**Hand-over after the visit: surgical navigation robot**

The customer equips operating theatres with navigation systems and services them on site. They want a surgical navigation robot for spine and stereotactic brain surgery: a cart with a six-axis arm that holds an instrument guide, a touch screen and a hand-set reference arm, plus a wheeled mast for the tracking camera. They need 60 sets a year.

**Targets**
- Payload is 7 kg at the tool flange, which must reach 600 mm from the arm's upright axis. Guide within 1 mm of the plan.
- The cart is at most 1,100 x 600 mm over body and push handle. Cart and mast together weigh at most 350 kg.
- The cart stands still in surgery on floors up to 10 mm uneven, and does not tip with the loaded arm stretched to any side.
- The camera's lenses get to 1.9 m or higher, also when looking 45° down. The mast still passes a 2.1 m door.
- The mast withstands a push of 15% of its weight at 1.5 m, wherever the camera is swung.
- Supply is one 230 V, 10 A socket. IEC 60601-1 applies.
- After a stop or a power failure, staff can lift the guide off the patient and roll the cart away.
- Surfaces are wiped with disinfectant. Half a litre of saline spilled round the arm must not get in.
- Service engineers exchange the arm whole, in the hospital.

**Given interfaces**
- Force sensor: 50 mm diameter, ISO 9409-1-31.5-4-M5.
- Arm drape: end ring 50 x 55 x 3 mm.
- Instruments: 6 mm diameter.
- Screen: 24 inch, VESA 100.
- Camera: 591 mm wide, 1.7 kg, four M4 threads.

We have the usual medical-equipment shop: machining, sheet metal, welding, painting, wiring and test. Outside suppliers cover castings, forgings, extrusions, formed and moulded plastics, printing, grinding, rubber and circuit boards.

**Design reasoning**

## What the 7 kg asks of the arm

The worst case is the arm straight out and level. I set the links at 305 mm (shoulder to elbow) and 300 mm (elbow to wrist), with 80 mm more to the flange. The flange then reaches 685 mm. Estimated masses are 7 kg for the upper arm, 3.5 for the elbow, 2 for the forearm and 1 for the wrist.

- Shoulder: 9.81 x (7 x 0.685 + 7 x 0.15 + 3.5 x 0.38 + 2 x 0.54 + 1 x 0.62) = 87 N m.
- Elbow: 9.81 x (7 x 0.38 + 3.5 x 0.08 + 2 x 0.235 + 1 x 0.315) = 37 N m.
- Roll and bend at the wrist: 9.81 x 7 x 0.08 = 5.5 N m.

| Axis | Needs, N m | Reducer, rated / peak | Motor torque x ratio |
|---|---|---|---|
| J1 turret | no weight on a level floor | 67 / 157 | 1.27 x 100 = 127 |
| J2 shoulder | 87 | 96 / 233 | 1.27 x 101 = 128 |
| J3 elbow | 37 | 47 / 110 | 0.64 x 101 = 65 |
| J4 roll | 5.5 | 22 / 43 | 0.5 x 80 = 40 |
| J5 bend | 5.5 | 16 / 37 | 0.32 x 100 = 32 |
| J6 flange | side loads on the guide | 5.4 / 19 | 0.1 x 100 = 10 |

The motor figures are before losses. The shoulder sets the size: a flat size 25 unit gives only 47 N m, so J2 gets size 32. Every joint has a spring brake and an absolute encoder.

## Choices that shape the machine

| Question | Chosen | Alternative and why it loses |
|---|---|---|
| Shoulder motor | Across the turret's foot, with a belt up to the joint | In line with the joint, its 114 mm would start at the ear, 64 mm out, and end 178 mm from the middle. The belt cover ends at 100 mm. |
| Arm's weight | Carried by the reducers | A balance spring adds bulk under the drape, and 87 N m is already within 96. |
| Standing still | Four jacks press pads down while the castors stay loaded | Lifted clear, the cart would stand on pads 280 mm apart lengthwise instead of castors 660 mm apart. On castors alone, each wheel can shuffle round its swivel, 34 mm away. |
| Camera boom | Gas spring | Balancing about 4 kg at 445 mm with a weight at 200 mm puts 9 kg on top of the mast. |

## Joints that locate a link only once

At J2 and J3 the reducer sits in the inner link's barrel. A turned hub ties its output to one ear of the fork, and a hollow trunnion in the other carries a 50 x 65 mm bearing. The bearing's inner ring can slide, so only the reducer's crossed roller bearing fixes the link sideways. The drive shaft has two bearings in the hub, so belt pull stays off the wave generator.

J1 and J4 use hollow reducers, because the wires rise through them. J4 has a frameless motor on its axis and J6 a small hollow-shaft motor. At J2's peak the turret's foot, a ring of about 72 mm mean radius and 6 mm wall, sees 233,000 / (π x 72² x 6) = 2.4 MPa. Stiffness and casting set its walls, not strength.

## From the flange to the sterile side

A laminate disc parts the tool from the force sensor. No screw or pin goes right through it, so no metal joins both sides. A stainless adapter plate then squeezes the drape's ring from 3 to 2.5 mm. The guide holder goes on a round and a diamond pin with one hand knob; its holes in the adapter are blind, so the drape stays whole. The guide sleeve's bore is ground to 6 mm over the 35 mm at its tip. A marker frame on the holder lets the camera check where the guide really is.

## A cart that stands still

A welded frame carries the loads. The body shells only cover it; the top shell also has the push handle. Two ballast plates hang under the base plate. Each jack stops at 400 N, so the pads press with 1,600 N. The cart weighs 237 x 9.81 = 2,325 N, which leaves 725 N on the castors. The pads hang 25 mm above the floor, and the jacks' 40 mm stroke leaves 15 mm in reserve.

With the arm out sideways and the castors trailing inward, the tipping line is 150 mm from the middle. Load and outer links pull with 7 x 0.535 + 3.5 x 0.23 + 2 x 0.39 + 1 x 0.47 = 5.8 kg m. The rest of the cart holds with about 222 x 0.15 = 33 kg m. Straight ahead, the line is only 39 mm past the arm's axis and the arm pulls with 8.1 kg m. The two ballast plates alone, 33 kg at 0.28 m behind that line, hold with 9 kg m.

## Materials and processes at 60 a year

Sixty sets do not pay for injection moulds or dies.

| Pieces | Material | Process | What it asks of the shape |
|---|---|---|---|
| Arm base, turret, upper arm, elbow, forearm | Aluminium A356 | Sand cast, milled | One core each, draft, 2 mm stock on seats |
| Mast base and legs | Aluminium A356 | Sand cast, skimmed | Flat plates |
| Wrist | Aluminium 6061-T6 | Milled | Reached from three sides |
| Hubs, trunnions, drive shafts | Steel C45 | Turned | Fits cut in one chucking where they must run true |
| Arm covers | ABS V0 | Printed, painted | 2.5 mm wall |
| Cart frame | Steel S235 | Sawn, laser cut, welded | Shimmed gaps to the sheet parts |
| Shelves | Galvanised DX51D | Laser cut, bent | Press-in nuts |
| Body shells, skirt | ABS V0 | Vacuum formed, routed | 4 mm, rounded edges |
| Top shell with handle | PA6 | Rotational moulding | Hollow; steel strips inside take the handle's load |
| Adapter plate, guide holder | Stainless 316 | Milled | Withstands sterilising |
| Column, pole | Aluminium 6061-T6 | Sawn tube | Ends sized for bonded or sliding fits |

Bought: motors, reducers, belts, bearings, castors, jacks, force sensor, screen, camera, lockable arm, controller, computer and supplies.

## Wires inside, power after a stop

The loom rises through J1, crosses J2 and J3 in the trunnions and passes a liner in J4. At J5 it winds as a flat coil, and a slip ring serves the sensor at J6. J1 to J3 run on 200 V, J4 to J6 on isolated 48 V.

Mains passes a backup unit and then an isolating transformer. The stop button drops both drive contactors. Brake release and feet-up run from the backup battery. A guarded button on the elbow frees all six brakes by hand, and a hex key through the skirt winds each jack up.

## Building it and taking the arm out

1. Weld the frame; fit ballast, jacks and electrical units from the bottom up, then castors and top shell.
2. Build, wire and calibrate the arm on the bench.
3. Lower it through the well in the deck, bolt it from below with four M10 screws and screw down the hatch that comes with it.
4. Add tool, screen and reference arm, then the shells.
5. Build the mast from its base upward.

For service, the body shells, hatch screws, plugs, cable ties and four bolts come off, and the arm lifts out whole.

## Check against the brief

- **Payload 7 kg:** to be tested. The reducers' ratings meet it with the load centred at the flange, with 10% in hand at the shoulder. J2's motor lifts it within its rated torque only if belt and reducer are 87 / 128 = 68% efficient; below that it draws on its peak torque, and its heating must be worked out.
- **Reach 600 mm:** met, 685 mm.
- **Guide within 1 mm:** to be tested, once the arm's sag, the play in joints and sleeve and the camera's error are added up.
- **Cart size:** met, about 970 x 500 mm.
- **Mass 350 kg:** met on an estimate of 288 kg; the larger supply units could bring it to 313. To be weighed.
- **Standing on an uneven floor:** 15 mm of stroke covers 10 mm; grip and twist of the foot frame are to be tested.
- **Cart tipping under the loaded arm:** met, 33 against 5.8 kg m sideways; ahead, 9 from the ballast alone against 8.1.
- **Lenses at 1.9 m:** met, 2.10 m at 45° down with the boom fully up. That spring and friction hold it there is to be tested.
- **2.1 m door:** met, about 1.98 m with the boom down.
- **Mast push:** met, 155 against 139 N m. The push makes 0.15 x 500 N x 1.5 m = 113 N m. With the boom level and the camera swung outward, camera head and boom add 9.81 x (4 x 0.59 + 1.2 x 0.22) = 26 N m. With the castors trailing inward, every tipping line is at least 0.31 m from the middle, and the base holds 500 x 0.31 = 155 N m. A line 0.21 m out would hold only 105 N m. So the castors stand 660 mm apart in front and 750 mm behind, though this takes floor beside the table.
- **230 V, 10 A:** not shown yet. At 230 V the set draws about 9 A: controller 1, power supply 2, drives 5, and losses. With the mains 10% low, the same power takes 9 / 0.9 = 10 A, which leaves nothing for charging. The drives' power must be capped, or charging held back while they run. The surge at switch-on and the current while the backup battery charges are to be tested.
- **IEC 60601-1:** to be tested.
- **Freeing the patient and moving off:** provided for without mains; to be tested. With all six brakes open and the arm level, its own weight makes 40 N m at the shoulder. To lift it, hands need 40 / 0.685 = 58 N at the flange, plus the tool's weight and the friction of the gears. If staff can't do that safely, J2 needs a counterforce.
- **Spill:** the well holds about 64,000 mm² x 16 mm = 1 litre below the turret's seal. Sealing is to be tested.
- **Wiping:** outer surfaces are mostly painted, plastic or stainless, and the arm's covers sit on gaskets; resistance to disinfectant is to be tested.
- **Interfaces:** met for sensor (50 mm, 31.5-4-M5), drape (50 x 55 x 3 mm), instruments (6 mm bore) and screen (VESA 100). The camera's four M4 holes are drawn 30 x 16 mm apart; the buyer must confirm that spacing.
- **Arm exchanged whole:** met for the way out: the foot, 242 x 176 mm, passes the well's opening, which is 250 mm long at that width. The arm's weight and the means to lift it are still to be worked out.

Two weak spots remain. A side push at the guide's tip, 190 mm off the flange axis, reaches J6's rated torque at 5.4 / 0.19 = 28 N. The buyer has yet to name the side force in use; if it is higher, J6 needs a larger reducer or the guide must move closer to the axis. The upper arm's far ear is hard to feed in casting, so the foundry must add a feeder or chill, and the first ones are X-rayed there.

design.py (build123d, millimetres) builds the pieces and their assembly, and ends with product, the parts list, where each made piece names the folder of its shop programs. Its other words: bodies: what moves as one, the first standing still; joins: how the copies of a body hold; joints: a tree, each at 0 in the pose drawn; stops: copies that meet at the end of a range; loops: pins that close a linkage; couples: gears, screws, belts and cables; order: each copy with the way it comes from, and how far; show: about six seconds of the product at work; yearly: how many are made in a year; spec: the ratings, loads, sizes and flows of such a product; drives: what moves each axis; tools: tool points with their payload; harnesses: wires and cables with their ends, holds and runs, cut to length; tolerances: datums, sizes and fits that matter, by piece. Part 1 of 7:

FILE: design.py
"""Surgical navigation robot: a cart with a six-axis arm, monitor and reference arm, and its camera mast."""

import contextlib
import functools
import math

from build123d import *


def polar(radius, angle, about=(0, 0)):
    return about[0] + radius * math.cos(math.radians(angle)), about[1] + radius * math.sin(math.radians(angle))


def circle_of(diameter, count, start=0, about=(0, 0)):
    return [polar(diameter / 2, start + 360 * k / count, about) for k in range(count)]


def corners(length, width, about=(0, 0)):
    return [(about[0] + u * length / 2, about[1] + v * width / 2) for u, v in ((1, -1), (1, 1), (-1, 1), (-1, -1))]


# ---------------------------------------------------------------- sizes

LEAD_IN = 0.5  # chamfer on seats and spigots
LIGHT_PRESS, SLIDE = 0.01, 0.01  # a bearing's turning ring is this tight (M7, k5) and its other ring this loose (H6, g6), so that it floats
GLUE_LINE = 0.15  # adhesive film on formed shells
STOCK = 2  # left on castings for machining
PITCH = {2.5: 0.45, 3: 0.5, 4: 0.7, 5: 0.8, 6: 1, 8: 1.25, 10: 1.5, 12: 1.75}
CLEAR = {2.5: 2.9, 3: 3.4, 4: 4.5, 5: 5.5, 6: 6.6, 8: 9, 10: 11, 12: 13.5}
HEAD = {2.5: 4.5, 3: 5.5, 4: 7, 5: 8.5, 6: 10, 8: 13, 10: 16, 12: 18}
BUTTON_HEAD = {3: 5.7, 4: 7.6, 5: 9.5, 6: 10.5, 8: 14}
LOCK_NUT = {3: (2.4, 4), 4: (3.2, 5), 5: (4.7, 6.2), 6: (5.2, 7), 8: (6.8, 9.2)}  # height of the hexagon, and in all
CLINCH = {3: (4.2, 6.3, 1.5), 4: (5.4, 7.9, 2), 5: (6.4, 8.7, 2)}  # self-clinching nuts: shank, body, height
KEY = {2.5: 2, 3: 2.5, 4: 3, 5: 4, 6: 5, 8: 6, 10: 8, 12: 10}
DISC_SPRING = {"Disc spring": 1, "Light disc spring": 0.7}  # fitted heights

# Arm: axes. Each link is drawn with x along it, y up and z across; the belts lie on +z, the wires on -z.
ARM_X, J1_Z = 216, 988
TURRET_RISE, UPPER_ARM, ELBOW_OFFSET, ELBOW, FOREARM, WRIST = 190, 305, 10, 165, 135, 80
POSE = {"J1": 0, "J2": 63, "J3": 65, "J4": 0, "J5": -42, "J6": 0}  # from the arm standing straight up
RANGE = {"J1": (-170, 170), "J2": (-120, 120), "J3": (-125, 155), "J4": (-270, 270), "J5": (-120, 120), "J6": (-360, 360)}

# Arm: half widths of each fork's gap, belt floor, cover seat and cover
TURRET_GAP, TURRET_FLOOR, TURRET_SEAT, TURRET_COVER = 55, 64, 86, 100
UPPER_GAP, UPPER_FLOOR, UPPER_SEAT, UPPER_COVER = 46, 54, 62, 83
FORE_GAP, FORE_FLOOR, FORE_SEAT, FORE_COVER = 29.5, 34, 44, 60
BARREL_HALF, ELBOW_HALF, WRIST_HALF = 53, 44, 28
TURRET_EAR, BARREL_R, UPPER_EAR, ELBOW_R, FORE_EAR, WRIST_R = 64, 62, 53, 50, 40, 36
CAST_WALL, COVER_WALL = 5, 2.5
GASKET, GASKET_GAP = 1, 0.8  # flat gaskets: as cut, and as squeezed
# x, underside, top, half width, corner radius
ELBOW_ROWS = [
    (-53, -11, 43, 30, 22), (-46, -24, 57, 37, 22), (-35, -35, 65, 41, 21), (-19, -43, 69, 43, 20), (0, -46, 70, 43, 20),
    (20, -46, 70, 43, 20), (40, -44, 70, 43, 21), (55, -42, 68, 43, 22), (68, -40, 61, 43, 23), (82, -38, 58, 43, 24),
    (100, -37, 57, 43.5, 27), (120, -36, 56, 44, 30), (138, -36, 56, 45, 32.5), (154, -36, 56, 45.6, 34), (ELBOW + STOCK + 1, -36, 56, 46, 35),
]
FORE_ROWS = [(-FOREARM - STOCK - 2, -46, 46, 46, 35), (-122, -44, 44, 43.5, 30), (-106, -42, 42, 42, 24), (-90, -39, 39, 40, 20)]
NECK_ROWS = [(0, 51, 22), (25, 51, 22), (50, 51, 22), (75, 52, 21), (100, 57, 19), (125, 62, 14), (150, 62, 12)]  # x, half width, corner radius

# Reducers, by their catalogue sizes. A bolt circle is (thread, diameter, count)
HOLLOW = {
    25: dict(flange=115, thick=9, body=90, depth=27.5, face=21, length=55.5, bore=29, shaft=35, output=76, end=42, ring=(4, 102, 12), out=(4, 57, 12), inlet=(3, 35.5, 6)),
    17: dict(flange=84, thick=7, body=64, depth=28.5, face=20, length=56.5, bore=19, shaft=24, output=54, end=32, ring=(3, 74, 12), out=(3, 40, 12), inlet=(3, 25.5, 6)),
}
FLAT = {
    32: dict(d=112, length=43, nose=2, output=74, shaft=10, grip=22, ring=(5, 100, 10), out=(6, 52, 8)),
    25: dict(d=85, length=37, nose=2, output=56, shaft=10, grip=18, ring=(4, 75, 10), out=(5, 42, 8)),
    17: dict(d=62, length=26.5, nose=12, output=38, shaft=6, grip=8, ring=(3, 54, 8), out=(3, 26, 8)),
    14: dict(d=55, length=25, nose=2, output=36, shaft=9, grip=11, ring=(3, 47.5, 6), out=(3, 14, 6)),
}
HUB = {32: dict(d=70, flange=92, rise=12, bolts=(4, 81, 10)), 25: dict(d=56, flange=76, rise=11, bolts=(4, 66, 8))}
TRUNNION = {50: dict(pilot=54, flange=76, reach=11, bore=44, bolts=(4, 66, 4)), 25: dict(pilot=39, flange=58, reach=6, bore=20, bolts=(3, 49, 4))}
FLANGE_THICK, PILOT = 4, 0.7  # of hubs and trunnions; depth of the recess that centres a hollow reducer
SPIGOT_D, HUB_SPIGOT, J6_SPIGOT = 30, 7, 1.5  # H7 recess that centres a flat reducer, and its depth for a hub and for the J6 motor
SHIM, INPUT_BEARING = 0.5, (10, 15, 3)  # on the drive shafts; bore, outside and width of the J5 and J6 reducers' own bearings
CUP_BEARING = (-11, -8)  # both faces of the one that sits in such a reducer's output
LINER = {"J4": (12, 10, 61, 170.5), "J5": (19, 16, -55, -18.5), "J6": (5, 4, -83, -6)}  # outside, bore and both ends along the axis
J5_LINER_SEAT, J5_LINER_MOUTH, J5_FINGER, J5_FINGER_TURN, J5_COIL_Z = 35, -39, (5.5, 8), 60, -49.5  # the finger's two faces, and the plane of the wires' coil
J6_TAIL, SLIP_RING, SLIP_RING_SCREWS = -6, (12.4, 13), [(-9.2, 0), (9.2, 0)]  # back of the J6 encoder; diameter and length of the capsule on it
J1_STOP_R, J1_STOP_D, J1_STOP_AT, J1_STOP_OUT = 62, 8, 172, 6  # stop pin: radius, diameter, angle each way and length under the turret
DECK_RING_D, DECK_RING_TOP, DECK_RING_HEADS = 140, -1.5, -7
SERVO = {400: (60, 66, 28, 20), 200: (60, 49, 28, 20), 100: (40, 42, 20, 14)}  # watts: frame, and lengths of stator, brake and encoder
SERVO_PLUGS = 13  # from the axis of a 200 V motor to its power socket, and to its signal socket opposite
SERVO_FACE = {60: dict(pilot=50, flange=4.5, plate=4, bolts=(4, 70, 4)), 40: dict(pilot=30, flange=5, plate=3, bolts=(3, 46, 4))}
BELT = {"J1": (3, 48, 108, 9), "J2": (5, 28, 125, 9), "J3": (3, 30, 153, 9), "J5": (2, 36, 94, 6)}  # pitch, pulley teeth, centres, width
BELT_WAY = {"J1": 180, "J2": 273.5, "J3": 169.5, "J5": 180}  # from the joint to its motor
PLATE_SLOTS = {"J1": [(-18, -39), (18, -39), (18, 39), (-18, 39)], "J2": [(-39, -16), (22, 38), (-30, 40)], "J3": [(-39, -20), (40, -16), (40, 12)], "J5": [(10, -27), (10, 27)]}
PULLEY_SEAT, PULLEY_HUB, PULLEY_FLANGE, J5_PULLEY_Z = 4.5, 4, 1, 49
BASE_DEPTH, BASE_SHELF, BASE_FOOT = 221, -76, 14
BASE_BOLTS = [(66, -70), (66, 70), (-126, 70), (-126, -70)]
CONNECTOR_SCREWS = [(0, -74), (0, 74), (-100, 49), (-100, -49)]
CAN_FLANGE, CAN_D, CAN_END, STATOR_AT, J4_BEARING, J4_BRAKE = 142, 68, 84, 98, 86, (3, 40, 3)  # along the elbow
J4_FLOAT = 1  # behind the J4 bearing's outer ring, so that only the reducer locates the rotor shaft
THROAT, WRIST_NOSE, J5_FACE = -68, 43, 22
TOOL_BOLTS = (5, 31.5, 4)  # ISO 9409-1-31.5-4-M5
RELEASE_AT, RELEASE_THREAD = (37, 68.5), 10.5  # brake release button on the elbow's hump
BELT_GUARD_SCREWS, BELT_GUARD_EAR = [(0, -39), (0, 39)], 2.4
CLIP_SCREWS, CLIP_THICK = [(-12, 0), (12, 0)], 3  # a plate for drape and cable clips sits on the turret and on the upper arm's back
TURRET_CLIP, UPPER_CLIP = Plane((0, -152, -TURRET_SEAT), (1, 0, 0), (0, 0, -1)), Plane((126, 69.5, 30), (1, 0, 0), (0, 1, 0))
NECK_HOLES, NECK_SPOT = [(78, 54), (80, -19)], 49.5
NECK_SEAM, TURRET_SEAM = (66.2, 67.8, 50), (-156.8, -155.2, 56.3)  # both edges and the floor: the cheeks are cast with their links, and their seams milled in
FRONT_HOLES = [(-112, 62), (-146, 62)]
DRIVER_HOLE = 67  # in the turret's saddle
TURRET_WALL, TURRET_SPOTS = 10, (22, 44, 12)  # wall under the J1 screws, and the ring of spot faces that leaves it
ROLL_WALL, THROAT_HOLE = 5.5, 48  # wall under the J4 screws, which is spot faced through the throat
# Screw-in tie mounts in the links: place, the way along the wires, and the way out of the wall
ARM_TIES = {
    "base": Plane((-68, 39, -155), (0, 0, 1), (0, -1, 0)),
    "turret": Plane((-12, -136, -77), (0, 1, 0), (0, 0, 1)),
    "neck": Plane((160, -10, -UPPER_FLOOR - 1.5), (1, 0, 0), (0, 0, -1)),
    "upper arm": Plane((226, 12, -UPPER_FLOOR - 1.5), (1, 0, 0), (0, 0, -1)),
    "elbow": Plane((-21, ELBOW_OFFSET, -3), (1, 0, 0), (0, 0, -1)),
    "elbow branch": Plane((22, 31, -3), (1, 0, 0), (0, 0, -1)),
    "forearm": Plane((-58, 14, -FORE_FLOOR - 1.5), (1, -0.25, 0), (0, 0, -1)),
}
TIE_STUD = 4

# Tool: x from the flange
SENSOR_D, SENSOR_BODY, SENSOR_LENGTH, INSULATOR, TOOL_PLATE = 50, (11, 34), 42, 12, 12
SENSOR_SPOTS, SENSOR_PINS = circle_of(40, 4), circle_of(40, 2, 22.5)  # the insulator's screws and dowels on the sensor's side
PLATE_SPOTS, PLATE_PINS = circle_of(36, 4, 45), circle_of(22, 2, 90)  # and on the patient's side
INSULATOR_FLOOR, TOOL_INSERT = 3, 6  # length of the steel sleeves round the screws on the sensor's side, and of the inserts on the patient's
DRAPE_RING, DRAPE_SEAT = (55, SENSOR_D, 3), 2.5  # outside, bore and thickness of the drape's end ring, and its thickness as squeezed
GUARD_Y, GUARD_SCREWS, PLATE_LUG = 33, [(0, -9), (0, 9)], 40
HOLDER_PINS, HOLDER_SCREW, HOLDER_SOLE = [(-16, 0), (20, 0)], [(7, 0)], 10  # the sterile holder's coupling
GUIDE_AT, GUIDE_LEAN, GUIDE_D, GUIDE_EYE, HOLDER_THICK = (134, -104, -20), 20, 12, 20, 16  # the guide lies beside the holder's leg
SLEEVE_BORE, SLEEVE_TIP, SLEEVE_STEP, SLEEVE_COLLAR = 6, -92, -48, 6
SLEEVE_LAND, SLEEVE_RELIEF = 35, 6.2  # length of the ground bore at the tip, and the bore above it
ARRAY_AT, ARRAY_SCREWS, ARRAY_PINS, ARRAY_HUB = (136, -10), [(-6, 0), (6, 0)], [(-12, 0), (12, 0)], 17
TOOL_MARKERS = [(65, -20), (16, 42), (-60, -23), (21, -49)]  # the tracker tells them by their six spacings, which differ by 6 mm or more
MARKER_D, ARRAY_THICK = 11.5, 3

# Cart: shells
CART_FRONT, CART_REAR, CART_HALF, CART_CORNER = 350, -433, 238, 60
BODY_LOW, BODY_TAIL, BODY_SHOULDER, BODY_TOP, SEAM = 182, 211, 768, 810, 214
SHOULDER_IN, SHOULDER_REAR = 18, 95
BAND_TOP, DECK, TRAY_FLOOR = 988, 1010, 976
WELL_FLOOR, WELL_LEDGE, HATCH_THICK, HATCH_FOAM = 963, 18, 3, 6  # the well holds a litre below the turret's seal
HANDLE_END, HANDLE_LOW = -610, 952
SHELL_WALL, TOP_WALL, TRAY_WALL = 4, 5, 2
PANEL_RISE, PANEL_THICK = 10.5, 1.5
SIDE_PANELS = [(-126, 242, 261, 699), (-335, -209, 270, 704)]  # x0, x1, z0, z1
FRONT_RECESS, FRONT_FLOOR = (-104, 104, 215, 600), 332  # y0, y1, z0, z1
REAR_RECESSES, REAR_FLOOR = [(-88, 88, 600, 712), (-116, 116, 452, 530), (-132, 132, 262, 340)], -415
REAR_SLOT = (-66, 66, 545, 559)
REAR_SCREWS = [(side * 176, z) for side in (1, -1) for z in (258, 415, 575, 730)] + [(side * 138, 491) for side in (1, -1)]
FRONT_SCREWS, BOW_SCREWS = corners(186, 330, (0, 410)), [(-48, 236), (48, 236)]
LAMP_ROW, POWER_BUTTON = [110, 72, 34, -4, -42], -100  # along y on the rear shoulder
KEY_ROW = [LAMP_ROW[k] for k in (1, 2, 4)]  # the lamps that are keys too: reset, brake release and feet up
SKIRT_INSET, SKIRT_TOP, SKIRT_LOW, SKIRT_X, SKIRT_NOTCH = 6, 216, 62, (-214, 158), (122, 200)
BELLY_HALF = 218  # leaves room for a radius at its root
SPINE_X, SPINE_HALF = (-413, 300), 72
PEDAL_BOX, PEDAL_WINDOW, PEDAL_WALL = (-489, -429, -45, 45, 104, 209), (-25, 25, 145, 195), 4
STOP_BUTTON = (-130, -101)

PLATE_LOW, PLATE_TOP, RAIL_TOP, FRAME_TUBE, FRAME_WALL = 162, 182, J1_Z - BASE_DEPTH - 20, 40, 3
FRAME_Y, POSTS_X, RAIL_X, CROSS_X, PLATE_INSET = 190, (215, -280), (-385, 305), -365, 14
SHELF_Z, SHELL_BLOCK_Z = (350, 530), (310, 660)
FRAME_GAP = 3  # between the welded frame and the sheet parts that slide into it
CART_CASTORS = [(289, -184, 180), (289, 184, 180), (-371, -184, 0), (-371, 184, 0)]  # x, y, way the wheel trails
CASTOR = {125: (PLATE_LOW, 34, 88, 26), 100: (140, 30, 72, 21), 75: (108, 24, 62, 18)}  # height, trail, width, width of a wheel
JACKS, JACK_SCREWS, FOOT_Z, JACK_STROKE = corners(280, 364, (-28, 0)), corners(46, 46), 30, 40  # the pads meet a level floor after 25
JACK_D, JACK_NECK, JACK_WORM = 44, 52, (17, -42)  # a jack's gear case reaches through the base plate; x and z of its worm shaft, which a 5 mm key turns
FOOT_SHEET, FOOT_SLEEVE, FOOT_CUSHION = 4, (14, 11.5), 8  # the foot frame floats on a sleeve at each pad, under a foam ring, so that each pad finds the floor by itself
BALLAST_BOLTS = corners(120, 260, (-28, 0))
SKIRT_SCREWS = [(x, side * 120) for x in (185, -245) for side in (1, -1)]
BEARERS = [(x, side) for x in (-290, 0) for side in (1, -1)]
BEARER_THICK, DECK_SPACER_X, SHELL_SCREW_Y = 5, 200, 200
BEARER_Y, PANEL_SCREW_Y, PEDAL_SCREWS = 150, (-70, 70), [(-15, 175), (15, 175)]
BEARER_SPOTS, SPACER_SPOTS = [(x, side * BEARER_Y) for x, side in BEARERS], [(DECK_SPACER_X, side * BEARER_Y) for side in (1, -1)]

# Cart: electrical units as (x, y, z, length, width, height)
UNITS = {
    "Transformer": (160, 0, PLATE_TOP, 200, 200, 130),
    "Backup unit": (-170, 0, PLATE_TOP, 260, 220, 150),
    "Controller": (-40, 0, SHELF_Z[0], 357, 290, 94),
    "Computer": (-160, 0, SHELF_Z[1], 230, 260, 90),
    "Power supply": (105, 105, SHELF_Z[1], 215, 115, 30),
}
# Their sockets: the face that each is on, its place from the middle of that face, and its kind
PORTS = {
    "Transformer": {"in": ("-x", -60, -10, "pluggable 5.08 3"), "out": ("-x", 10, 10, "pluggable 5.08 6"), "drives": ("+x", -60, 10, "pluggable 5.08 2")},
    "Backup unit": {"in": ("-x", -70, 0, "pluggable 5.08 3"), "out": ("+x", 20, -45, "pluggable 5.08 3"), "link": ("-x", -35, 30, "USB-C"), "battery": ("-y", 100, 10, "Mini-Fit 2")},
    "Controller": {"mains": ("+y", -60, 0, "pluggable 5.08 3"), "drives": ("+x", -110, 0, "pluggable 5.08 2"), "arm signals": ("+x", 40, 0, "D-sub 37"),
                   "arm power": ("+x", 105, 0, "Mini-Fit 2x5"), "wrist power": ("+x", -30, 0, "Micro-Fit 2x5"), "signals": ("-y", 80, 0, "Micro-Fit 2x7"), "network": ("-x", -90, 0, "RJ45")},
    "Computer": {"power": ("+z", 90, 100, "Mini-Fit 2"), "video": ("+z", -10, 0, "USB-C"), "robot": ("-x", -90, 0, "RJ45"), "camera": ("-x", -20, 0, "RJ45"),
                 "button": ("-x", 100, 20, "Micro-Fit 2"), "usb 1": ("+x", -55, 30, "USB-A"), "usb 2": ("+x", -80, 30, "USB-A"), "backup": ("-x", -52, 0, "USB-A")},
    "Power supply": {"mains": ("+y", 90, 0, "pluggable 5.08 3"), "out": ("+z", -80, -30, "Mini-Fit 2x2")},
}
SOCKET = {"pluggable 5.08 2": (11, 15.5), "pluggable 5.08 3": (16, 15.5), "pluggable 5.08 6": (31, 15.5), "Mini-Fit 2": (6, 10), "Mini-Fit 2x2": (10, 10), "Micro-Fit 2": (4.5, 7.5),
          "Micro-Fit 2x7": (22.5, 7.5), "D-sub 37": (56, 9), "RJ45": (12, 9), "USB-A": (12.6, 5.2), "USB-C": (8.4, 2.6), "JST PH 2": (6, 5),
          "Mini-Fit 2x5": (22.6, 10), "Micro-Fit 2x5": (16.5, 7.5)}
CONTACTORS, CONTACTOR_SIZE = [(190, -20), (190, -110)], (58, 45, 57)
RELAY_AT, RELAY_SIZE = (180, 25), (76, 22.5, 85)
SAFETY_BOARD, SAFETY_BOARD_AT, SAFETY_PROPS = (120, 170), (55, -55), [(-55.5, 22), (55.5, 5)]
ENCODER_BOARD, STATUS_BOARD = (44, 48), (26, 204)
FANS, INLET_AT, CAMERA_PORT, PEDAL_PORT, EARTH_PIN = [(-42, 656), (42, 656)], (75, 491), (-70, 491), (0, 300), (20, 491)
EARTH_STUDS, STUD_COLLAR, EARTH_WASHER = [(-238, y) for y in (123, 139, 155)], 3, 0.7
FRONT_PORTS, CLEATS = [(-56, 420), (-56, 378)], [(-100, 301), (100, 301)]
FEET_LOOP = ["+24V_CTL", "SET_1", "SET_2", "SET_3", "FEET_SET"]  # through the four load switches
SAFETY_PINS = {
    "J1": ["+24V", "GND"],
    "J2": ["+24V_CTL", "GND", "RESET", "MIRROR", "+24V_CTL", "COIL_A", "+24V_CTL", "COIL_B", "+24V_CTL", "STOPPED"],
    "J3": ["+24V_CTL", "PEDAL_A", "+24V_CTL", "PEDAL_B", "GND"],
    "J4": ["COIL_A", "GND", "COIL_B", "GND", "RESET_KEY", "MIRROR"],
    "J5": ["+24V_CTL", "GND", "COIL_A", "COIL_B", "PEDAL_A", "PEDAL_B", "STOPPED", "FEET_SET", "FEET_DOWN", "FEET_UP", "+24V_RELEASE", "GND", "+24V_LIFT", "GND"],
    "J6": [net for k in range(len(JACKS)) for net in ("JACK_A", "JACK_B", *FEET_LOOP[k:k + 2])],
    "J7": ["+24V_CTL", "GND"] * 2,
    "J8": ["GND", "+24V_CTL", "STOPPED", "COIL_A", "PEDAL_A", "FEET_SET", "RESET", "RESET_KEY", "RELEASE_KEY", "UP_KEY", "+24V_KEYS"],
    "J9": ["+24V_MON", "GND"],
    "J10": ["+24V_FUSED", "+24V_JACK"],
    "J11": ["+24V_BATTERY", "GND"],
    "J12": ["+24V_KEYS", "LIFT_KEY"],
}
ENCODER_NETS = ["+5V", "GND", "BACKUP"]
ENCODER_PINS = ENCODER_NETS[:2] * 7 + ENCODER_NETS[2:] * 6
STANDOFF = {3: 4.2, 4: 7.1}  # clinch standoffs: thread, shank

# Monitor
POST_X, POST_D, SOCKET_TOP, POST_TOP, LINK_LENGTH, LINK_HEIGHT, LINK_WIDTH = -170, 43.6, 1065, 1112, 218, 52, 44
PIVOT_D, PIVOT_LENGTH, PIVOT_BORE, GROOVE_D, GROOVE_WIDTH = 30, 22, 18, 24, 6.2
BUSH_D, BUSH_LENGTH = 32, 6  # a plain bush on each side of a pivot's groove
BUSH_PRESS, BUSH_BORE = 0.04, PIVOT_D + 0.1  # pressing in closes its bore to 30 E10
KEY_SIDE, KEY_LENGTH, KEY_FLOOR = 4, 16, 10.8  # DIN 6885 A key, sunk across a pivot's groove as its stop
STOP_DOG, STOP_TIP = (5.5, 4), GROOVE_D / 2 + 0.2  # diameter and length of a stop screw's dog, and the radius at which it ends
STOP_GAP = 21.9  # degrees between a stop screw and the stop key that it touches
PLUNGER_RISE, PLUNGER_LENGTH = (GROOVE_WIDTH + BUSH_LENGTH) / 2, 8  # a friction plunger lies opposite the stop screw and presses through the upper bush
LINK_SCREWS = [(38, 10), (186, 88)]
PLASTIC_PRESS = 0.09  # interference of a plastic spigot in metal
PLUG_HOLE, LINK_CAP_D, LINK_PLUG_D, LINK_PLUG_Z = 13, 36, 16, 68.5  # a cap over the post, and a plug in the link's far end
MONITOR_TURN, TILT_Z, VESA_Y, MONITOR_SHIFT = 45, 1330, -42, 11
MONITOR_SIZE, MONITOR_Z = (576, 334, 42), 1444

# Reference arm
DECK_MOUNTS, MOUNT_D, MOUNT_THICK, MOUNT_SCREWS = [(255, -152), (255, 152)], 62, 5, circle_of(17, 3, 60)
STAR_RING, STAR_TEETH, STAR_MIDDLE, STAR_TIP = (30, 24), 36, 1, 0.4  # starburst between mount and clamp: its pitch plane above each face
ROD_D, ROD_RUN, ROD_DROP, ROD_BEND, ROD_RADIUS = 14, 90, 74, 60, 30
LOCK_ARM_FACING, LOCK_LINKS, LOCK_OFFSET = -49, [(126, -66), (160, 49)], 17  # length and direction of each link
REFERENCE_NODES, REFERENCE_LEAN, REFERENCE_TILT = [(-95, 8), (12, -42), (94, 8), (28, 72)], -40, -60
REFERENCE_MARKERS = [(-88, 7), (10, -36), (87, 7), (23, 58)]  # M3, for the sterile spheres of each case; their six spacings differ by 6 mm or more

# Mast: drawn about its column, with the short legs toward -y
MAST_AT, MAST_TURN = (1253, 1832), -4
MAST_LOW, MAST_DECK, LEG_THICK, MAST_COVER_TOP = CASTOR[75][0], CASTOR[100][0], 38, 200
FRONT_FEET, LEG_ROOT, LEG_LENGTH, LEG_SPLAY = [(330, -350), (-330, -350)], (62, 82), 410, 40  # every tipping line is 310 or more from the column, with the castors trailing inward
LEG_SCREWS, MAST_BALLAST_BOLTS, COLUMN_BOLTS = [(0, 0), (45, 0)], [(0, -150), (0, -70)], (8, 76, 4)
COLUMN_D, COLUMN_TOP, COLLAR_TOP, POLE_D, POLE_TOP, SPIGOT_TOP = 110, 982, 1052, 70, 1817, 1882
TUBE_SKIM = 0.8  # honed or ground off a tube's diameter where it makes a fit
COLUMN_BORE, POLE_BORE, POLE_FOOT = COLUMN_D - 8 + TUBE_SKIM, POLE_D - 6 + TUBE_SKIM, POLE_D - TUBE_SKIM
COLLAR_DEPTH, SPIGOT_DEPTH, BOND_PLAY = 50, 35, 0.3  # bonded into the column and the pole
FOOT_FLANGE, FOOT_SPIGOT = 6, COLUMN_D - 9  # of the column's foot
HANDLE_BARS, HANDLE_HALF, HANDLE_D = [(0, 875), (200, 935)], 126, 30
HANDLE_PINS, COVER_POSTS = [(-8, 0), (8, 0)], [(105, -60), (-105, -60)]
COLUMN_HOLES, CLAMP_Z = [(0, low + 64 * k) for low, count in ((274, 2), (448, 3), (768, 4)) for k in range(count)], 966  # M6, for accessories
POLE_SCREW_Z, SPIGOT_HOLES, SPIGOT_HOLES_TURN = 1400, [(0, 1836), (0, 1866)], 15
BOOM_TURN, BOOM_LENGTH, BOOM_LIFT, BOOM_PIVOT, LOWER_PIVOT = 243, 445, 47, 1948, (30, -38)
BLOCK_HALF, SLOT_HALF, SPRING_AT = 24, 16, 220
BOOM_SPACER = 4.6  # leaves 0.8 of end play in the bent channel
PAN_X, HEAD_LOW, CAMERA_TURN, BARREL_DROP = 60, -92, 15, 96
CAMERA_AT, GRIP_X, CAMERA_TILT, TILT_PIN = (-108, -40, 74), -80, (-2, 45), 14.5
CAP_SCREWS = [(side * 19.5, PAN_X + 14) for side in (1, -1)]

# Swivels: the angles on each pivot of a stop key, the stop screw as posed, and the next key
SWING = {"monitor link": (0, 135, 270), "monitor head": (0, 90 - MONITOR_TURN, 360), "boom swivel": (0, 165, 360), "camera pan": (90, BOOM_TURN - 90 - CAMERA_TURN, 270)}

# ---------------------------------------------------------------- features

CUT, KEEP = Mode.SUBTRACT, Mode.INTERSECT
CENTRE = [(0, 0)]
ALONG_X = Plane.YZ  # sketch (y, z), extruded along x
ALONG_Y = Plane.ZX  # sketch (z, x), extruded along y
SIDE = Plane.XZ  # sketch (x, z), extruded along -y


def oblong(x0, x1, y0, y1, r):
    """The four corner discs of a rounded rectangle."""
    return [(x1 - r, y0 + r, r), (x1 - r, y1 - r, r), (x0 + r, y1 - r, r), (x0 + r, y0 + r, r)]


def bow(a, b, r):
    """The disc of radius r whose rim leads from disc a to disc b; a negative r is hollow."""
    ra, rb, span = abs(r - a[2]), abs(r - b[2]), math.dist(a[:2], b[:2])
    swing = math.acos((ra**2 + span**2 - rb**2) / (2 * ra * span))
    return (*polar(ra, math.degrees(math.atan2(b[1] - a[1], b[0] - a[0]) + math.copysign(swing, r)), a), r)


def rounded(points):
    """The discs that round the corners (x, y, radius) of an anticlockwise polygon."""
    discs = []
    for before, (x, y, r), after in zip(points[-1:] + points, points, points[1:] + points[:1]):
        u, v = (Vector(p[0] - x, p[1] - y).normalized() for p in (before, after))
        centre = Vector(x, y) + (u + v) * (r / abs(u.cross(v).Z))
        discs.append((centre.X, centre.Y, math.copysign(r, v.cross(u).Z)))
    return discs


def wraps(discs):
    """For a line drawn tight anticlockwise round discs (x, y, r): each disc, its outward normal where the line arrives, and the angle wrapped."""
    normals = [math.degrees(math.atan2(b[1] - a[1], b[0] - a[0]) - math.acos(round((a[2] - b[2]) / math.dist(a[:2], b[:2]), 11))) for a, b in zip(discs, discs[1:] + discs[:1])]
    return [(d, n0, (n1 - n0) % 360 if d[2] > 0 else -((n0 - n1) % 360)) for d, n0, n1 in zip(discs, normals[-1:] + normals, normals)]


def outline(discs, inset=0):
    """The face inside that line, of straights and arcs, drawn in by inset."""
    arcs = [[polar(d[2] - inset, start + wrap * k / 2, d) for k in range(3)] for d, start, wrap in wraps(discs)]
    edges = []
    for arc, following in zip(arcs, arcs[1:] + arcs[:1]):
        edges.append(Edge.make_three_point_arc(*arc))
        if math.dist(arc[2], following[0]) > 1e-3:
            edges.append(Edge.make_line(arc[2], following[0]))
    return Face(Wire(edges))


def flank(profile):
    """The edges of a wall's profile of (inset, z) or (inset, z, radius) points, in the XZ plane with +x outward."""
    points, edges = [Vector(-p[0], 0, p[1]) for p in profile], []
    last = points[0]
    for k, point in enumerate(points[1:], 1):
        if len(profile[k]) == 2:
            edges.append(Edge.make_line(last, point))
            last = point
        else:
            u, v = (points[k - 1] - point).normalized(), (points[k + 1] - point).normalized()
            leg = profile[k][2] / math.tan(math.radians(u.get_angle(v)) / 2)
            edges += [Edge.make_line(last, point + u * leg), Edge.make_tangent_arc(point + u * leg, -u, point + v * leg)]
            last = point + v * leg
    return edges


def contoured(discs, profile):
    """A solid whose wall follows the outline round the discs with that profile: draft, crown and rounded edges."""
    side, runs = flank(profile), wraps(discs)
    faces = [Pos(0, 0, p[1]) * outline(discs, p[0]) for p in (profile[0], profile[-1])]
    for (disc, start, wrap), (following, arrival, _) in zip(runs, runs[1:] + runs[:1]):
        axis = Axis((*disc[:2], 0), (0, 0, math.copysign(1, wrap)))
        faces += [Face.revolve(Pos(*polar(disc[2], start, disc)) * Rot(0, 0, start) * edge, abs(wrap), axis) for edge in side]
        a, b = Vector(polar(disc[2], arrival, disc)), Vector(polar(following[2], arrival, following))
        if (b - a).length > 1e-3:
            faces += [Face.extrude(Pos(a) * Rot(0, 0, arrival) * edge, b - a) for edge in side]
    return Solid(Shell(faces)).fix()


def inward(profile, wall, first=0, last=0):
    """The profile one wall further in. first, last: how far its ends move along z."""
    normals = [Vector(b[1] - a[1], a[0] - b[0]).normalized() for a, b in zip(profile, profile[1:])]
    moved = []
    for k, p in enumerate(profile):
        m, n = normals[max(k - 1, 0)], normals[min(k, len(normals) - 1)]
        step = (m + n) * (wall / (1 + m.dot(n)))
        if k in (0, len(normals)):
            rise = last if k else first
            step = Vector((wall - rise * n.Y) / n.X, rise)
        moved.append((p[0] + step.X, p[1] + step.Y, *(r - math.copysign(1, n.cross(m).Z) * wall for r in p[2:])))
    return moved


def both_sides(half):
    """A link's whole profile from its half, which starts at the parting."""
    return [(p[0], -p[1], *p[2:]) for p in half[:0:-1]] + half


def drafted(discs, half):
    """A slab about the parting z = 0 whose walls lean in from it."""
    return contoured(discs, both_sides([(0, 0), (half / 45, half)]))


def lofted(rows, wall=0):
    """A smooth body along x through rows (x, y0, y1, half width, corner radius), crowned along its top and underside."""
    wires = []
    for x, y0, y1, half, r in rows:
        crown = max(0.6, (half - r) / 42)
        a, b, c, d = oblong(y0 + crown, y1 - crown, -half, half, r)
        wires.append(ALONG_X.offset(x) * outline([a, (y1 - r, 0, r), b, c, (y0 + r, 0, r), d], wall).outer_wire())
    return Solid.make_loft(wires)


def slab(discs, z0, z1, on=Plane.XY, inset=0, mode=Mode.ADD):
    extrude(on.offset(z0) * outline(discs, inset), amount=z1 - z0, dir=on.z_dir, mode=mode)


def prism(points, z0, z1, on=Plane.XY, mode=Mode.ADD):
    extrude(on.offset(z0) * Face(Wire.make_polygon(points)), amount=z1 - z0, dir=on.z_dir, mode=mode)


def block(x0, x1, y0, y1, z0, z1, r=0, on=Plane.XY, mode=Mode.ADD):
    if r:
        slab(oblong(x0, x1, y0, y1, r), z0, z1, on, mode=mode)
    else:
        prism([(x0, y0), (x1, y0), (x1, y1), (x0, y1)], z0, z1, on, mode)


def boss(d, z0, z1, at=CENTRE, on=Plane.XY, mode=Mode.ADD):
    with BuildSketch(on.offset(z0)) as sketch:
        with Locations(*at):
            Circle(d / 2)
    extrude(sketch.sketch, amount=z1 - z0, dir=on.z_dir, mode=mode)


def hole(d, z0, z1, at=CENTRE, on=Plane.XY):
    boss(d, z0, z1, at, on, CUT)


def hexagon(across_flats, z0, z1, mode=Mode.ADD):
    prism(circle_of(across_flats / math.cos(math.pi / 6), 6), z0, z1, mode=mode)


def turned(profile, on=Plane.XY, mode=Mode.ADD):
    """Revolves a closed profile of (diameter, z) points about the plane's normal."""
    section = on * Face(Wire.make_polygon([(d / 2, 0, z) for d, z in profile]))
    revolve(section, Axis(on.origin, on.z_dir), mode=mode)


def folded(fold, thickness, y0, y1):
    """Bent sheet: fold is its middle line's corners in (x, z) and its inner radius."""
    points, radius = [Vector(p) for p in fold[0]], fold[1]
    lefts = [Vector(0, 0, 1).cross(b - a).normalized() for a, b in zip(points, points[1:])]
    sides = []
    for side in (thickness / 2, -thickness / 2):
        row = []
        for p, m, n in zip(points, lefts[:1] + lefts, lefts + lefts[-1:]):
            q, turn = p + (m + n) * (side / (1 + m.dot(n))), m.cross(n).Z * side
            row.append((-q.X, q.Y, radius + thickness * (turn < 0)) if turn else (-q.X, q.Y))
        sides.append(flank(row))
    ends = [Edge.make_line(sides[0][k] @ -k, sides[1][k] @ -k) for k in (0, -1)]
    extrude(Pos(0, y0) * Face(Wire(sides[0] + sides[1] + ends)), amount=y1 - y0, dir=(0, 1, 0))


def draft_end(x, out):
    """Trims a casting's square end at x so that it leans in from the parting."""
    prism([(0, x), (100, x - 2 * out), (100, x + 20 * out), (-100, x + 20 * out), (-100, x - 2 * out)], -100, 100, ALONG_Y, CUT)


def seat(d, mouth, floor, on=Plane.XY):
    """A bore with a lead-in chamfer at its mouth."""
    turned([(0, mouth), (d + 2 * LEAD_IN, mouth), (d, mouth + math.copysign(LEAD_IN, floor - mouth)), (d, floor), (0, floor)], on, CUT)


def spots(bolts, start=0):
    return circle_of(bolts[1], bolts[2], start)


def flatted(d, z0, z1, mode=Mode.ADD):
    """A round section with a driving flat a tenth of its diameter deep."""
    x, y = 0.4 * d, 0.3 * d
    section = Face(Wire([Edge.make_three_point_arc((x, y), (-d / 2, 0), (x, -y)), Edge.make_line((x, -y), (x, y))]))
    extrude(Plane.XY.offset(z0) * section, amount=z1 - z0, dir=(0, 0, 1), mode=mode)


# ---------------------------------------------------------------- frames of the links, as posed

BASE_AT = Pos(ARM_X, 0, J1_Z)
TURRET_AT = BASE_AT * Rot(0, 0, POSE["J1"]) * Pos(0, 0, TURRET_RISE) * Rot(90, 0, 0)
UPPER_AT = TURRET_AT * Rot(0, 0, 90 - POSE["J2"])
ELBOW_AT = UPPER_AT * Pos(UPPER_ARM, 0) * Rot(0, 0, -POSE["J3"])
FORE_AT = ELBOW_AT * Pos(ELBOW + FOREARM, ELBOW_OFFSET) * Rot(POSE["J4"], 0, 0)
WRIST_AT = FORE_AT * Rot(0, 0, -POSE["J5"])
FLANGE_AT = WRIST_AT * Pos(WRIST, 0) * Rot(POSE["J6"], 0, 0)

MOTOR_AT = {axis: polar(BELT[axis][2], BELT_WAY[axis], (UPPER_ARM, 0) if axis == "J3" else (0, 0)) for axis in BELT}
J4_AXIS = Plane((0, ELBOW_OFFSET, 0), (0, 1, 0), (1, 0, 0))
GUIDE_AXIS = Plane(GUIDE_AT, (*polar(1, GUIDE_LEAN), 0), (*polar(1, 90 + GUIDE_LEAN), 0))
ARRAY_FACE = Plane((*ARRAY_AT, 0), GUIDE_AXIS.z_dir, GUIDE_AXIS.x_dir)

# ---------------------------------------------------------------- outer forms of the arm

TURRET_DISC, TURRET_WAIST = (0, 0, TURRET_EAR), (-250, -125, -200)
TURRET_OUTLINE = [TURRET_DISC, TURRET_WAIST, (-42, -191, 10), (48, -191, 10)]
TURRET_SADDLE = [(100, 100, 8), (-100, 100, 8), (-100, -141, 8), (20, -71, 20), (47, -81, 12), (100, -150, 8)]
SHOULDER_DISC, ELBOW_DISC = (0, 0, BARREL_R), (UPPER_ARM, 0, UPPER_EAR)
UPPER_BELLY, UPPER_BACK = bow(SHOULDER_DISC, ELBOW_DISC, -400), bow(ELBOW_DISC, SHOULDER_DISC, 900)
UPPER_THROAT = [(198, 12, -16), (66, -66, 10), (66, -90, 10), (380, -90, 10), (380, 100, 10), (174, 100, 10)]


def beside(big, r, x):
    """The disc of radius r at x that touches the upper arm's back or belly from inside."""
    return x, big[1] + math.sqrt((big[2] - r) ** 2 - (x - big[0]) ** 2), r


# Each cover: outline, its inset at the seat, seat, top, edge radius, screw size, height under the heads, screws
TALL_COVER = dict(discs=[TURRET_DISC, TURRET_WAIST, (-29, -150, 22), (37, -150, 22)], inset=6, seat=TURRET_SEAT, top=TURRET_COVER, edge=11, thread=3, under=4,
                  screws=[*(polar(53, a) for a in (-10, 70, 150)), (50, -100), (-41, -90), (-38, -158)])
ROUND_COVER = dict(d=112, rise=9, screws=circle_of(100, 4, 45))
UPPER_SIDE = dict(discs=[beside(UPPER_BELLY, 30, 128), UPPER_BELLY, ELBOW_DISC, UPPER_BACK, beside(UPPER_BACK, 30, 128)], inset=4, seat=UPPER_SEAT, top=UPPER_COVER, edge=18, thread=3, under=4,
                  screws=[*(polar(44, a, ELBOW_DISC) for a in (-67, 67)), *(beside(UPPER_BACK, 9, x)[:2] for x in (232,)), (109, 49), *(beside(UPPER_BELLY, 9, x)[:2] for x in (140, 220))])
UPPER_BELT = dict(UPPER_SIDE, screws=[*UPPER_SIDE["screws"][:4], beside(UPPER_BACK, 8, 168)[:2], *(beside(UPPER_BELLY, 9, x)[:2] for x in (126, 170, 234))])
FORE_SIDE = dict(discs=[(0, 0, FORE_EAR), (-98, 10, 31), (-98, -10, 31)], inset=2, seat=FORE_SEAT, top=FORE_COVER, edge=10, thread=2.5, under=5,
                 screws=[(34.5, 0), (-48, 35), (-48, -35), (-112, 31), (-112, -31)])


@functools.cache
def base_skin():
    low = -BASE_DEPTH - STOCK - 2
    with BuildPart() as skin:
        turned([(0, low + 4), (136, low + 4), (126, -19), (0, -17)])
        add(SIDE * drafted(oblong(-152, -20, low + 4, BASE_SHELF + STOCK + 1, 6), 47))
        add(SIDE * drafted(oblong(-156, 86, low, BASE_FOOT - BASE_DEPTH + 3, 4), 88))
    return skin.part


@functools.cache
def turret_skin():
    low = -TURRET_RISE - 4
    with BuildPart() as skin:
        add(contoured(TURRET_OUTLINE, both_sides([(0, 0), (1.5, 55, 200), (6.2, TURRET_SEAT + STOCK)])))
        turned([(0, low - 10), (156, low - 10), (156, -178), (152, -171), (142, -166), (90, -152), (0, -152)], ALONG_Y)  # round foot
        add(drafted(rounded([(50, low - 10, 3), (80, low - 10, 3), (80, -160, 6), (50, -140, 3)]), 11))  # lug over the stop pin
        prism([(low, 0), (low + 2, -100), (low - 20, -100), (low - 20, 100), (low + 2, 100)], -100, 100, ALONG_X, CUT)
    return skin.part


def neck_rows():
    return [(x, beside(UPPER_BELLY, 0, x)[1] + 1.5, beside(UPPER_BACK, 0, x)[1] - 1.5, half, r) for x, half, r in NECK_ROWS]


@functools.cache
def upper_skin():
    wide = BARREL_HALF + STOCK
    with BuildPart() as skin:
        add(contoured(UPPER_SIDE["discs"], both_sides([(0, 0), (1, 42, 150), (4.2, UPPER_SEAT + STOCK)])))
        add(lofted(neck_rows()))
        turned([(0, -wide), (2 * BARREL_R - 2.5, -wide), (2 * BARREL_R - 0.16, -9), (2 * BARREL_R, 0), (2 * BARREL_R - 0.16, 9), (2 * BARREL_R - 2.5, wide), (0, wide)])
    return skin.part


@functools.cache
def elbow_skin():
    wide = ELBOW_HALF + STOCK
    with BuildPart() as skin:
        add(lofted(ELBOW_ROWS))
        draft_end(ELBOW + STOCK, 1)
        draft_end(ELBOW_ROWS[0][0] + 0.5, -1)
        turned([(0, -wide), (2 * ELBOW_R - 3, -wide), (2 * ELBOW_R, 0), (2 * ELBOW_R - 3, wide), (0, wide)])
    return skin.part


@functools.cache
def fore_skin():
    with BuildPart() as skin:
        add(contoured(FORE_SIDE["discs"], both_sides([(0, 0), (0.7, 28, 150), (2.1, FORE_SEAT + STOCK)])))
        add(lofted(FORE_ROWS))
        draft_end(-FOREARM - STOCK - 1.5, -1)
    return skin.part


# ---------------------------------------------------------------- arm: castings


def plate_screws(axis):
    return [(MOTOR_AT[axis][0] + x, MOTOR_AT[axis][1] + y) for x, y in PLATE_SLOTS[axis]]


PLATE_OUTLINE = {
    "J1": oblong(-33, 33, -46, 46, 7),
    "J2": [(24, -24, 7), (24, 42, 7), (-32, 42, 7), (-39, -19, 7), (-26, -24, 7)],
    "J3": [(42, -24, 7), (42, 14, 7), (24, 24, 7), (-24, 24, 7), (-41, -16, 7), (-41, -24, 7)],
    "J5": [(15, -27, 6), (15, 27, 6), (6, 27, 6), (-15, 15, 6), (-15, -15, 6), (6, -27, 6)],
}


def motor_window(axis, half, z0, z1, r=5):
    x, y = MOTOR_AT[axis]
    block(x - half, x + half, y - half, y + half, z0, z1, r)


def plate_seat(axis, floor, thread, deep):
    """The milled seat and tapped holes of a motor plate."""
    slab(PLATE_OUTLINE[axis], floor, floor + 40, Plane((*MOTOR_AT[axis], 0)), -1.5, CUT)
    hole(thread, floor, floor - deep, plate_screws(axis))


def side_pocket(cover, z0, z1):
    """The room under a side cover, with a boss for each of its screws."""
    with BuildPart() as room:
        slab(cover["discs"], z0, z1, inset=cover["inset"] + 4)
        hole(3 * cover["thread"] + 1, z0, z1, cover["screws"])
    return room.part


def bolted_seat(bore, flange, bolts, floor, gap, start=0):
    """An ear's bore, spot face and tapped holes for a hub, trunnion or reducer."""
    hole(flange + 1, floor, math.copysign(100, floor))
    seat(bore, floor, gap - math.copysign(1, gap))
    hole(bolts[0], floor, gap - math.copysign(1, gap), spots(bolts, start))


def face_off(z):
    block(-200, 400, -250, 200, z, z + math.copysign(20, z), mode=CUT)


def tie_holes(*names, deep=6):
    for name in names:
        hole(4, -deep, 0, on=ARM_TIES[name])


@functools.cache
def base_core():
    with BuildPart() as core:
        turned([(0, -230), (122, -230), (113, -46), (86, -33), (86, -12), (0, -12)])
        block(-144, -36, -39, 39, -230, BASE_SHELF - 9, 8)
        hole(11, BASE_SHELF - 18, BASE_SHELF, plate_screws("J1"))
        motor_window("J1", 33, BASE_SHELF - 12, BASE_SHELF + 8)
        block(-75, -40, -30, 30, BASE_SHELF + 5, -50, 3)  # belt window
    return core.part

def make_arm_base():
    unit = HOLLOW[25]
    top = -unit["face"]
    with BuildPart() as base:
        add(base_skin())
        add(base_core(), mode=CUT)
        block(-70, 70, -70, 70, top, 0, mode=CUT)
        face_off(-BASE_DEPTH)
        seat(unit["body"], top, top - 20)
        hole(unit["ring"][0], top, top - 12, spots(unit["ring"]))
        block(-170, -70, -60, 60, BASE_SHELF, BASE_SHELF + 10, mode=CUT)
        hole(4, BASE_SHELF, BASE_SHELF - 12, plate_screws("J1"))
        hole(10, -BASE_DEPTH, BASE_FOOT - BASE_DEPTH + 5, BASE_BOLTS)
        hole(4, -BASE_DEPTH, 10 - BASE_DEPTH, CONNECTOR_SCREWS)
        tie_holes("base", deep=10)
    return base.part


TURRET_SOLE = TURRET_WALL - TURRET_RISE + STOCK
TURRET_ROOM = rounded([(47, TURRET_SOLE, 5), (47, -92, 8), (19, -77.5, 12), (-39, -110.5, 8), (-39, TURRET_SOLE, 5)])
TURRET_RELIEF = [TURRET_ROOM[0], TURRET_ROOM[-1]]  # the room's floor runs on as a slot under the belt pocket, so that the foot's walls stay even


@functools.cache
def turret_core():
    floor, out = TURRET_SOLE, TURRET_SEAT + STOCK + 1
    with BuildPart() as core:
        add(drafted(rounded(TURRET_SADDLE), TURRET_GAP))
        slab(TURRET_ROOM, CAST_WALL - TURRET_SEAT + 1, TURRET_GAP + 1)
        slab(TURRET_RELIEF, TURRET_GAP, TURRET_SEAT - CAST_WALL - 1)
        motor_window("J2", 31.5, TURRET_GAP - 1, out, 16)
        turned([(0, floor), (138, floor), (136, -172), (74, -155), (0, -155)], ALONG_Y)
        hole(18, floor, -155, [(0, J1_STOP_R)], ALONG_Y)  # boss of the stop pin
        boss(DRIVER_HOLE, -120, -60, on=ALONG_Y)  # way in for the driver at the J1 screws
        block(-30, 30, -130, -20, CAST_WALL - TURRET_SEAT + 1, -TURRET_FLOOR - STOCK, 5)  # cable way up the far ear
        hole(14, -6, 0, on=ARM_TIES["turret"])
        boss(90, -out, -TURRET_FLOOR - STOCK)
        boss(TRUNNION[50]["pilot"] - 2 * STOCK, -out, 0)
        boss(HUB[32]["d"] - 2 * STOCK, 0, out)
        motor_window("J2", 32, TURRET_FLOOR - 5, out)
        add(side_pocket(TALL_COVER, TURRET_FLOOR + STOCK, out))
    return core.part


def make_turret():
    hub, pin, unit = HUB[32], TRUNNION[50], HOLLOW[25]
    with BuildPart() as turret:
        add(turret_skin())
        add(turret_core(), mode=CUT)
        face_off(TURRET_SEAT)
        face_off(-TURRET_SEAT)
        bolted_seat(hub["d"], hub["flange"], hub["bolts"], TURRET_FLOOR, TURRET_GAP)
        bolted_seat(pin["pilot"], pin["flange"], pin["bolts"], -TURRET_FLOOR, -TURRET_GAP, 45)
        plate_seat("J2", TURRET_FLOOR, 4, 10)
        hole(3, TURRET_SEAT, TURRET_SEAT - 9, TALL_COVER["screws"])
        hole(3, -TURRET_SEAT, 9 - TURRET_SEAT, ROUND_COVER["screws"])
        hole(4, -8, 0, CLIP_SCREWS, TURRET_CLIP)
        hole(10, 55, 70, FRONT_HOLES, ALONG_X)
        hole(4, 40, 55, FRONT_HOLES, ALONG_X)
        block(*TURRET_SEAM[:2], 44, TURRET_SEAT, TURRET_SEAM[2], 70, 0.78, ALONG_X, CUT)
        tie_holes("turret")
        # Foot: centred on the J1 reducer's output
        block(-100, 100, -100, 100, -TURRET_RISE - 20, -TURRET_RISE - PILOT, on=ALONG_Y, mode=CUT)
        hole(unit["output"], -TURRET_RISE - 1, -TURRET_RISE, on=ALONG_Y)
        hole(unit["shaft"] + 3, -TURRET_RISE, 2 - TURRET_RISE, on=ALONG_Y)
        hole(J1_STOP_D, -TURRET_RISE - 1, 10 - TURRET_RISE, [(0, J1_STOP_R)], ALONG_Y)
        hole(25.1, -TURRET_RISE, 14 - TURRET_RISE, on=ALONG_Y)
        hole(CLEAR[4], -TURRET_RISE, 14 - TURRET_RISE, spots(unit["out"]), ALONG_Y)
        hole(TURRET_SPOTS[0], TURRET_WALL - TURRET_RISE, TURRET_SOLE + 1, spots(TURRET_SPOTS), ALONG_Y)
    return turret.part


@functools.cache
def upper_core():
    out, web = UPPER_SEAT + STOCK + 1, -3
    with BuildPart() as core:
        add(lofted([(*row[:3], 51, 22) for row in neck_rows()], CAST_WALL))
        block(140, 220, -16, 52, -50, 49)
        hole(12, 41, 50, plate_screws("J3"))
        slab(UPPER_THROAT, -out, out, inset=-CAST_WALL, mode=CUT)
        boss(2 * (BARREL_R - 7), 10 - BARREL_HALF, 0)
        hole(2 * BARREL_R, web, out)
        hole(78, -out, 10 - BARREL_HALF)
        motor_window("J3", 31.5, -out, out, 16)
        motor_window("J3", 32, UPPER_FLOOR - 5.5, out)
        block(110, 150, 0, 40, -out, -20, 8)  # cable way into the far pocket
        boss(FLAT[32]["d"] - 2 * STOCK, BARREL_HALF - 1 - FLAT[32]["length"] + STOCK, BARREL_HALF + 4)
        boss(86, web - 1, 20)
        boss(60, -BARREL_HALF - 4, web - 1)
        add(drafted(UPPER_THROAT, UPPER_GAP))
        boss(50, -out, out, [ELBOW_DISC[:2]])
        add(side_pocket(UPPER_BELT, UPPER_FLOOR + 1.5, out))
        add(side_pocket(UPPER_SIDE, -out, -UPPER_FLOOR - 1.5))
    return core.part


def barrel_seats(size, half, face, bearing):
    """A barrel's seats: the reducer on one side, the support bearing on the other."""
    unit = FLAT[size]
    seat(unit["d"], half, face - unit["length"])
    hole(unit["ring"][0], face - unit["length"], -5, spots(unit["ring"]))
    seat(65 - LIGHT_PRESS, -half, bearing + 7)


def make_upper_arm():
    hub, pin, elbow = HUB[25], TRUNNION[50], Plane((UPPER_ARM, 0, 0))
    with BuildPart() as arm:
        add(upper_skin())
        add(upper_core(), mode=CUT)
        for side, bore, flange, bolts, start in ((1, hub["d"], hub["flange"], hub["bolts"], 0), (-1, pin["pilot"], pin["flange"], pin["bolts"], 45)):
            face_off(side * UPPER_SEAT)
            hole(2 * BARREL_R + 4, side * BARREL_HALF, side * UPPER_SEAT)
            hole(flange + 1, side * UPPER_FLOOR, side * UPPER_COVER, on=elbow)
            seat(bore, side * UPPER_FLOOR, side * (UPPER_GAP - 1), elbow)
            hole(bolts[0], side * UPPER_FLOOR, side * (UPPER_GAP - 1), spots(bolts, start), elbow)
            hole(3, side * UPPER_SEAT, side * (UPPER_SEAT - 9), (UPPER_BELT if side > 0 else UPPER_SIDE)["screws"])
        barrel_seats(32, BARREL_HALF, TURRET_FLOOR - HUB[32]["rise"], pin["reach"] - TURRET_FLOOR)
        plate_seat("J3", UPPER_FLOOR, 4, 10)
        block(*NECK_SEAM[:2], -60, 80, NECK_SEAM[2], UPPER_SEAT, mode=CUT)
        hole(9, NECK_SPOT, UPPER_SEAT, NECK_HOLES)
        hole(4, NECK_SPOT - 10, NECK_SPOT, NECK_HOLES)
        slab(CLIP_OUTLINE, 0, 5, UPPER_CLIP, -0.5, CUT)
        hole(4, -9, 0, CLIP_SCREWS, UPPER_CLIP)
        tie_holes("neck", "upper arm")
    return arm.part


@functools.cache
def elbow_core():
    out = ELBOW_HALF + STOCK + 1
    with BuildPart() as core:
        add(lofted([(-44, -20, 54, 36, 22), *ELBOW_ROWS[2:-3], (CAN_FLANGE - 10, -36, 56, 44, 32)], CAST_WALL))
        hole(2 * ELBOW_R - 4, -3, out)
        hole(76, -out, -33)
        hole(19, RELEASE_AT[1] - RELEASE_THREAD, 70, [(0, RELEASE_AT[0])], ALONG_Y)
        boss(FLAT[25]["d"] - 2 * STOCK, ELBOW_HALF - 1 - FLAT[25]["length"] + STOCK, out)
        boss(60, -out, 20)
        slab([(0, 0, 7), (-12, 0, 7)], -7, 0, ARM_TIES["elbow"], mode=CUT)  # lug for the tie from which the wires twist along J4
        block(20, ELBOW_R + 2, ELBOW_OFFSET - 5, ELBOW_OFFSET + 5, -4, 1)  # and their way past the barrel
        boss(CAN_D - 2 * STOCK, 120, ELBOW, on=J4_AXIS)
        boss(HOLLOW[17]["flange"] - 3, CAN_FLANGE + STOCK, ELBOW + 3, on=J4_AXIS)
    return core.part


def make_elbow():
    with BuildPart() as elbow:
        add(elbow_skin())
        add(elbow_core(), mode=CUT)
        for side in (1, -1):
            hole(2 * ELBOW_R + 4, side * ELBOW_HALF, side * 60)
        barrel_seats(25, ELBOW_HALF, UPPER_FLOOR - HUB[25]["rise"], TRUNNION[50]["reach"] - UPPER_FLOOR)
        hole(140, ELBOW - 1, ELBOW + 10, on=J4_AXIS)
        seat(HOLLOW[17]["flange"] + 1, ELBOW - 1, CAN_FLANGE, J4_AXIS)
        seat(CAN_D, CAN_FLANGE, 125, J4_AXIS)
        hole(3, CAN_FLANGE, CAN_FLANGE - 11, spots(HOLLOW[17]["ring"], 15), J4_AXIS)
        hole(18, RELEASE_AT[1], 80, [(0, RELEASE_AT[0])], ALONG_Y)
        hole(10, 55, 80, [(0, RELEASE_AT[0])], ALONG_Y)
        tie_holes("elbow", "elbow branch", deep=10)
    return elbow.part


@functools.cache
def fore_core():
    out = FORE_SEAT + STOCK + 1
    with BuildPart() as core:
        add(drafted(oblong(THROAT, 70, -70, 70, 8), FORE_GAP))
        block(-33, 33, -FORE_GAP - 1, FORE_GAP - 1, ROLL_WALL + STOCK - FOREARM, THROAT - 4, 12, ALONG_X)
        boss(THROAT_HOLE, THROAT - 8, THROAT + 4, on=ALONG_X)  # way in for the driver at the J4 screws
        motor_window("J5", 21.5, 0, out)
        block(-121, THROAT - 4.5, -22, 22, -out, 0, 12)
        boss(35, -out, 0)
        boss(42, 0, out)
        add(side_pocket(FORE_SIDE, FORE_FLOOR + 1.5, out))
        add(side_pocket(FORE_SIDE, -out, -FORE_FLOOR - 1.5))
    return core.part


def make_forearm():
    roll, bend, pin = HOLLOW[17], FLAT[17], TRUNNION[25]
    with BuildPart() as arm:
        add(fore_skin())
        add(fore_core(), mode=CUT)
        for side in (1, -1):
            face_off(side * FORE_SEAT)
            hole(2.5, side * FORE_SEAT, side * (FORE_SEAT - 8), FORE_SIDE["screws"])
        bolted_seat(46, bend["d"], bend["ring"], FORE_FLOOR, FORE_GAP, 22.5)
        bolted_seat(pin["pilot"], pin["flange"], pin["bolts"], -FORE_FLOOR, -FORE_GAP, 45)
        plate_seat("J5", FORE_FLOOR, 3, 12)
        hole(140, -FOREARM - 10, -FOREARM - PILOT, on=ALONG_X)
        hole(roll["output"], -FOREARM - 1, -FOREARM, on=ALONG_X)
        hole(roll["shaft"] + 2, -FOREARM, 1.5 - FOREARM, on=ALONG_X)
        hole(12.1, -FOREARM, 8 - FOREARM, on=ALONG_X)
        hole(CLEAR[3], -FOREARM, 8 - FOREARM, spots(roll["out"], 15), ALONG_X)
        hole(THROAT_HOLE - 1, ROLL_WALL - FOREARM, ROLL_WALL + STOCK + 1 - FOREARM, on=ALONG_X)
        tie_holes("forearm", deep=8)
    return arm.part


def make_wrist():
    bend, twist = FLAT[17], FLAT[14]
    with BuildPart() as wrist:
        slab([(0, 0, WRIST_R), (31.5, -28.2, 0.5), (31.5, 28.2, 0.5)], -WRIST_HALF, WRIST_HALF)
        boss(twist["d"], 30, WRIST_NOSE, on=ALONG_X)
        seat(39, WRIST_NOSE, 19, ALONG_X)  # J6 motor
        hole(30, -26, 19, on=ALONG_X)
        hole(3, WRIST_NOSE, WRIST_NOSE - 9, spots(twist["ring"]), ALONG_X)
        hole(48, J5_FACE + 1.5, WRIST_HALF)  # J5 reducer
        hole(bend["output"], J5_FACE, WRIST_HALF)
        hole(CLEAR[3], 0, J5_FACE, spots(bend["out"], 22.5))
        seat(37 - LIGHT_PRESS, -WRIST_HALF, 7 - WRIST_HALF)  # bearing 6805
        hole(J5_LINER_SEAT, -WRIST_HALF, LINER["J5"][3])
        hole(34, -WRIST_HALF, J5_FACE - 4)
    return wrist.part
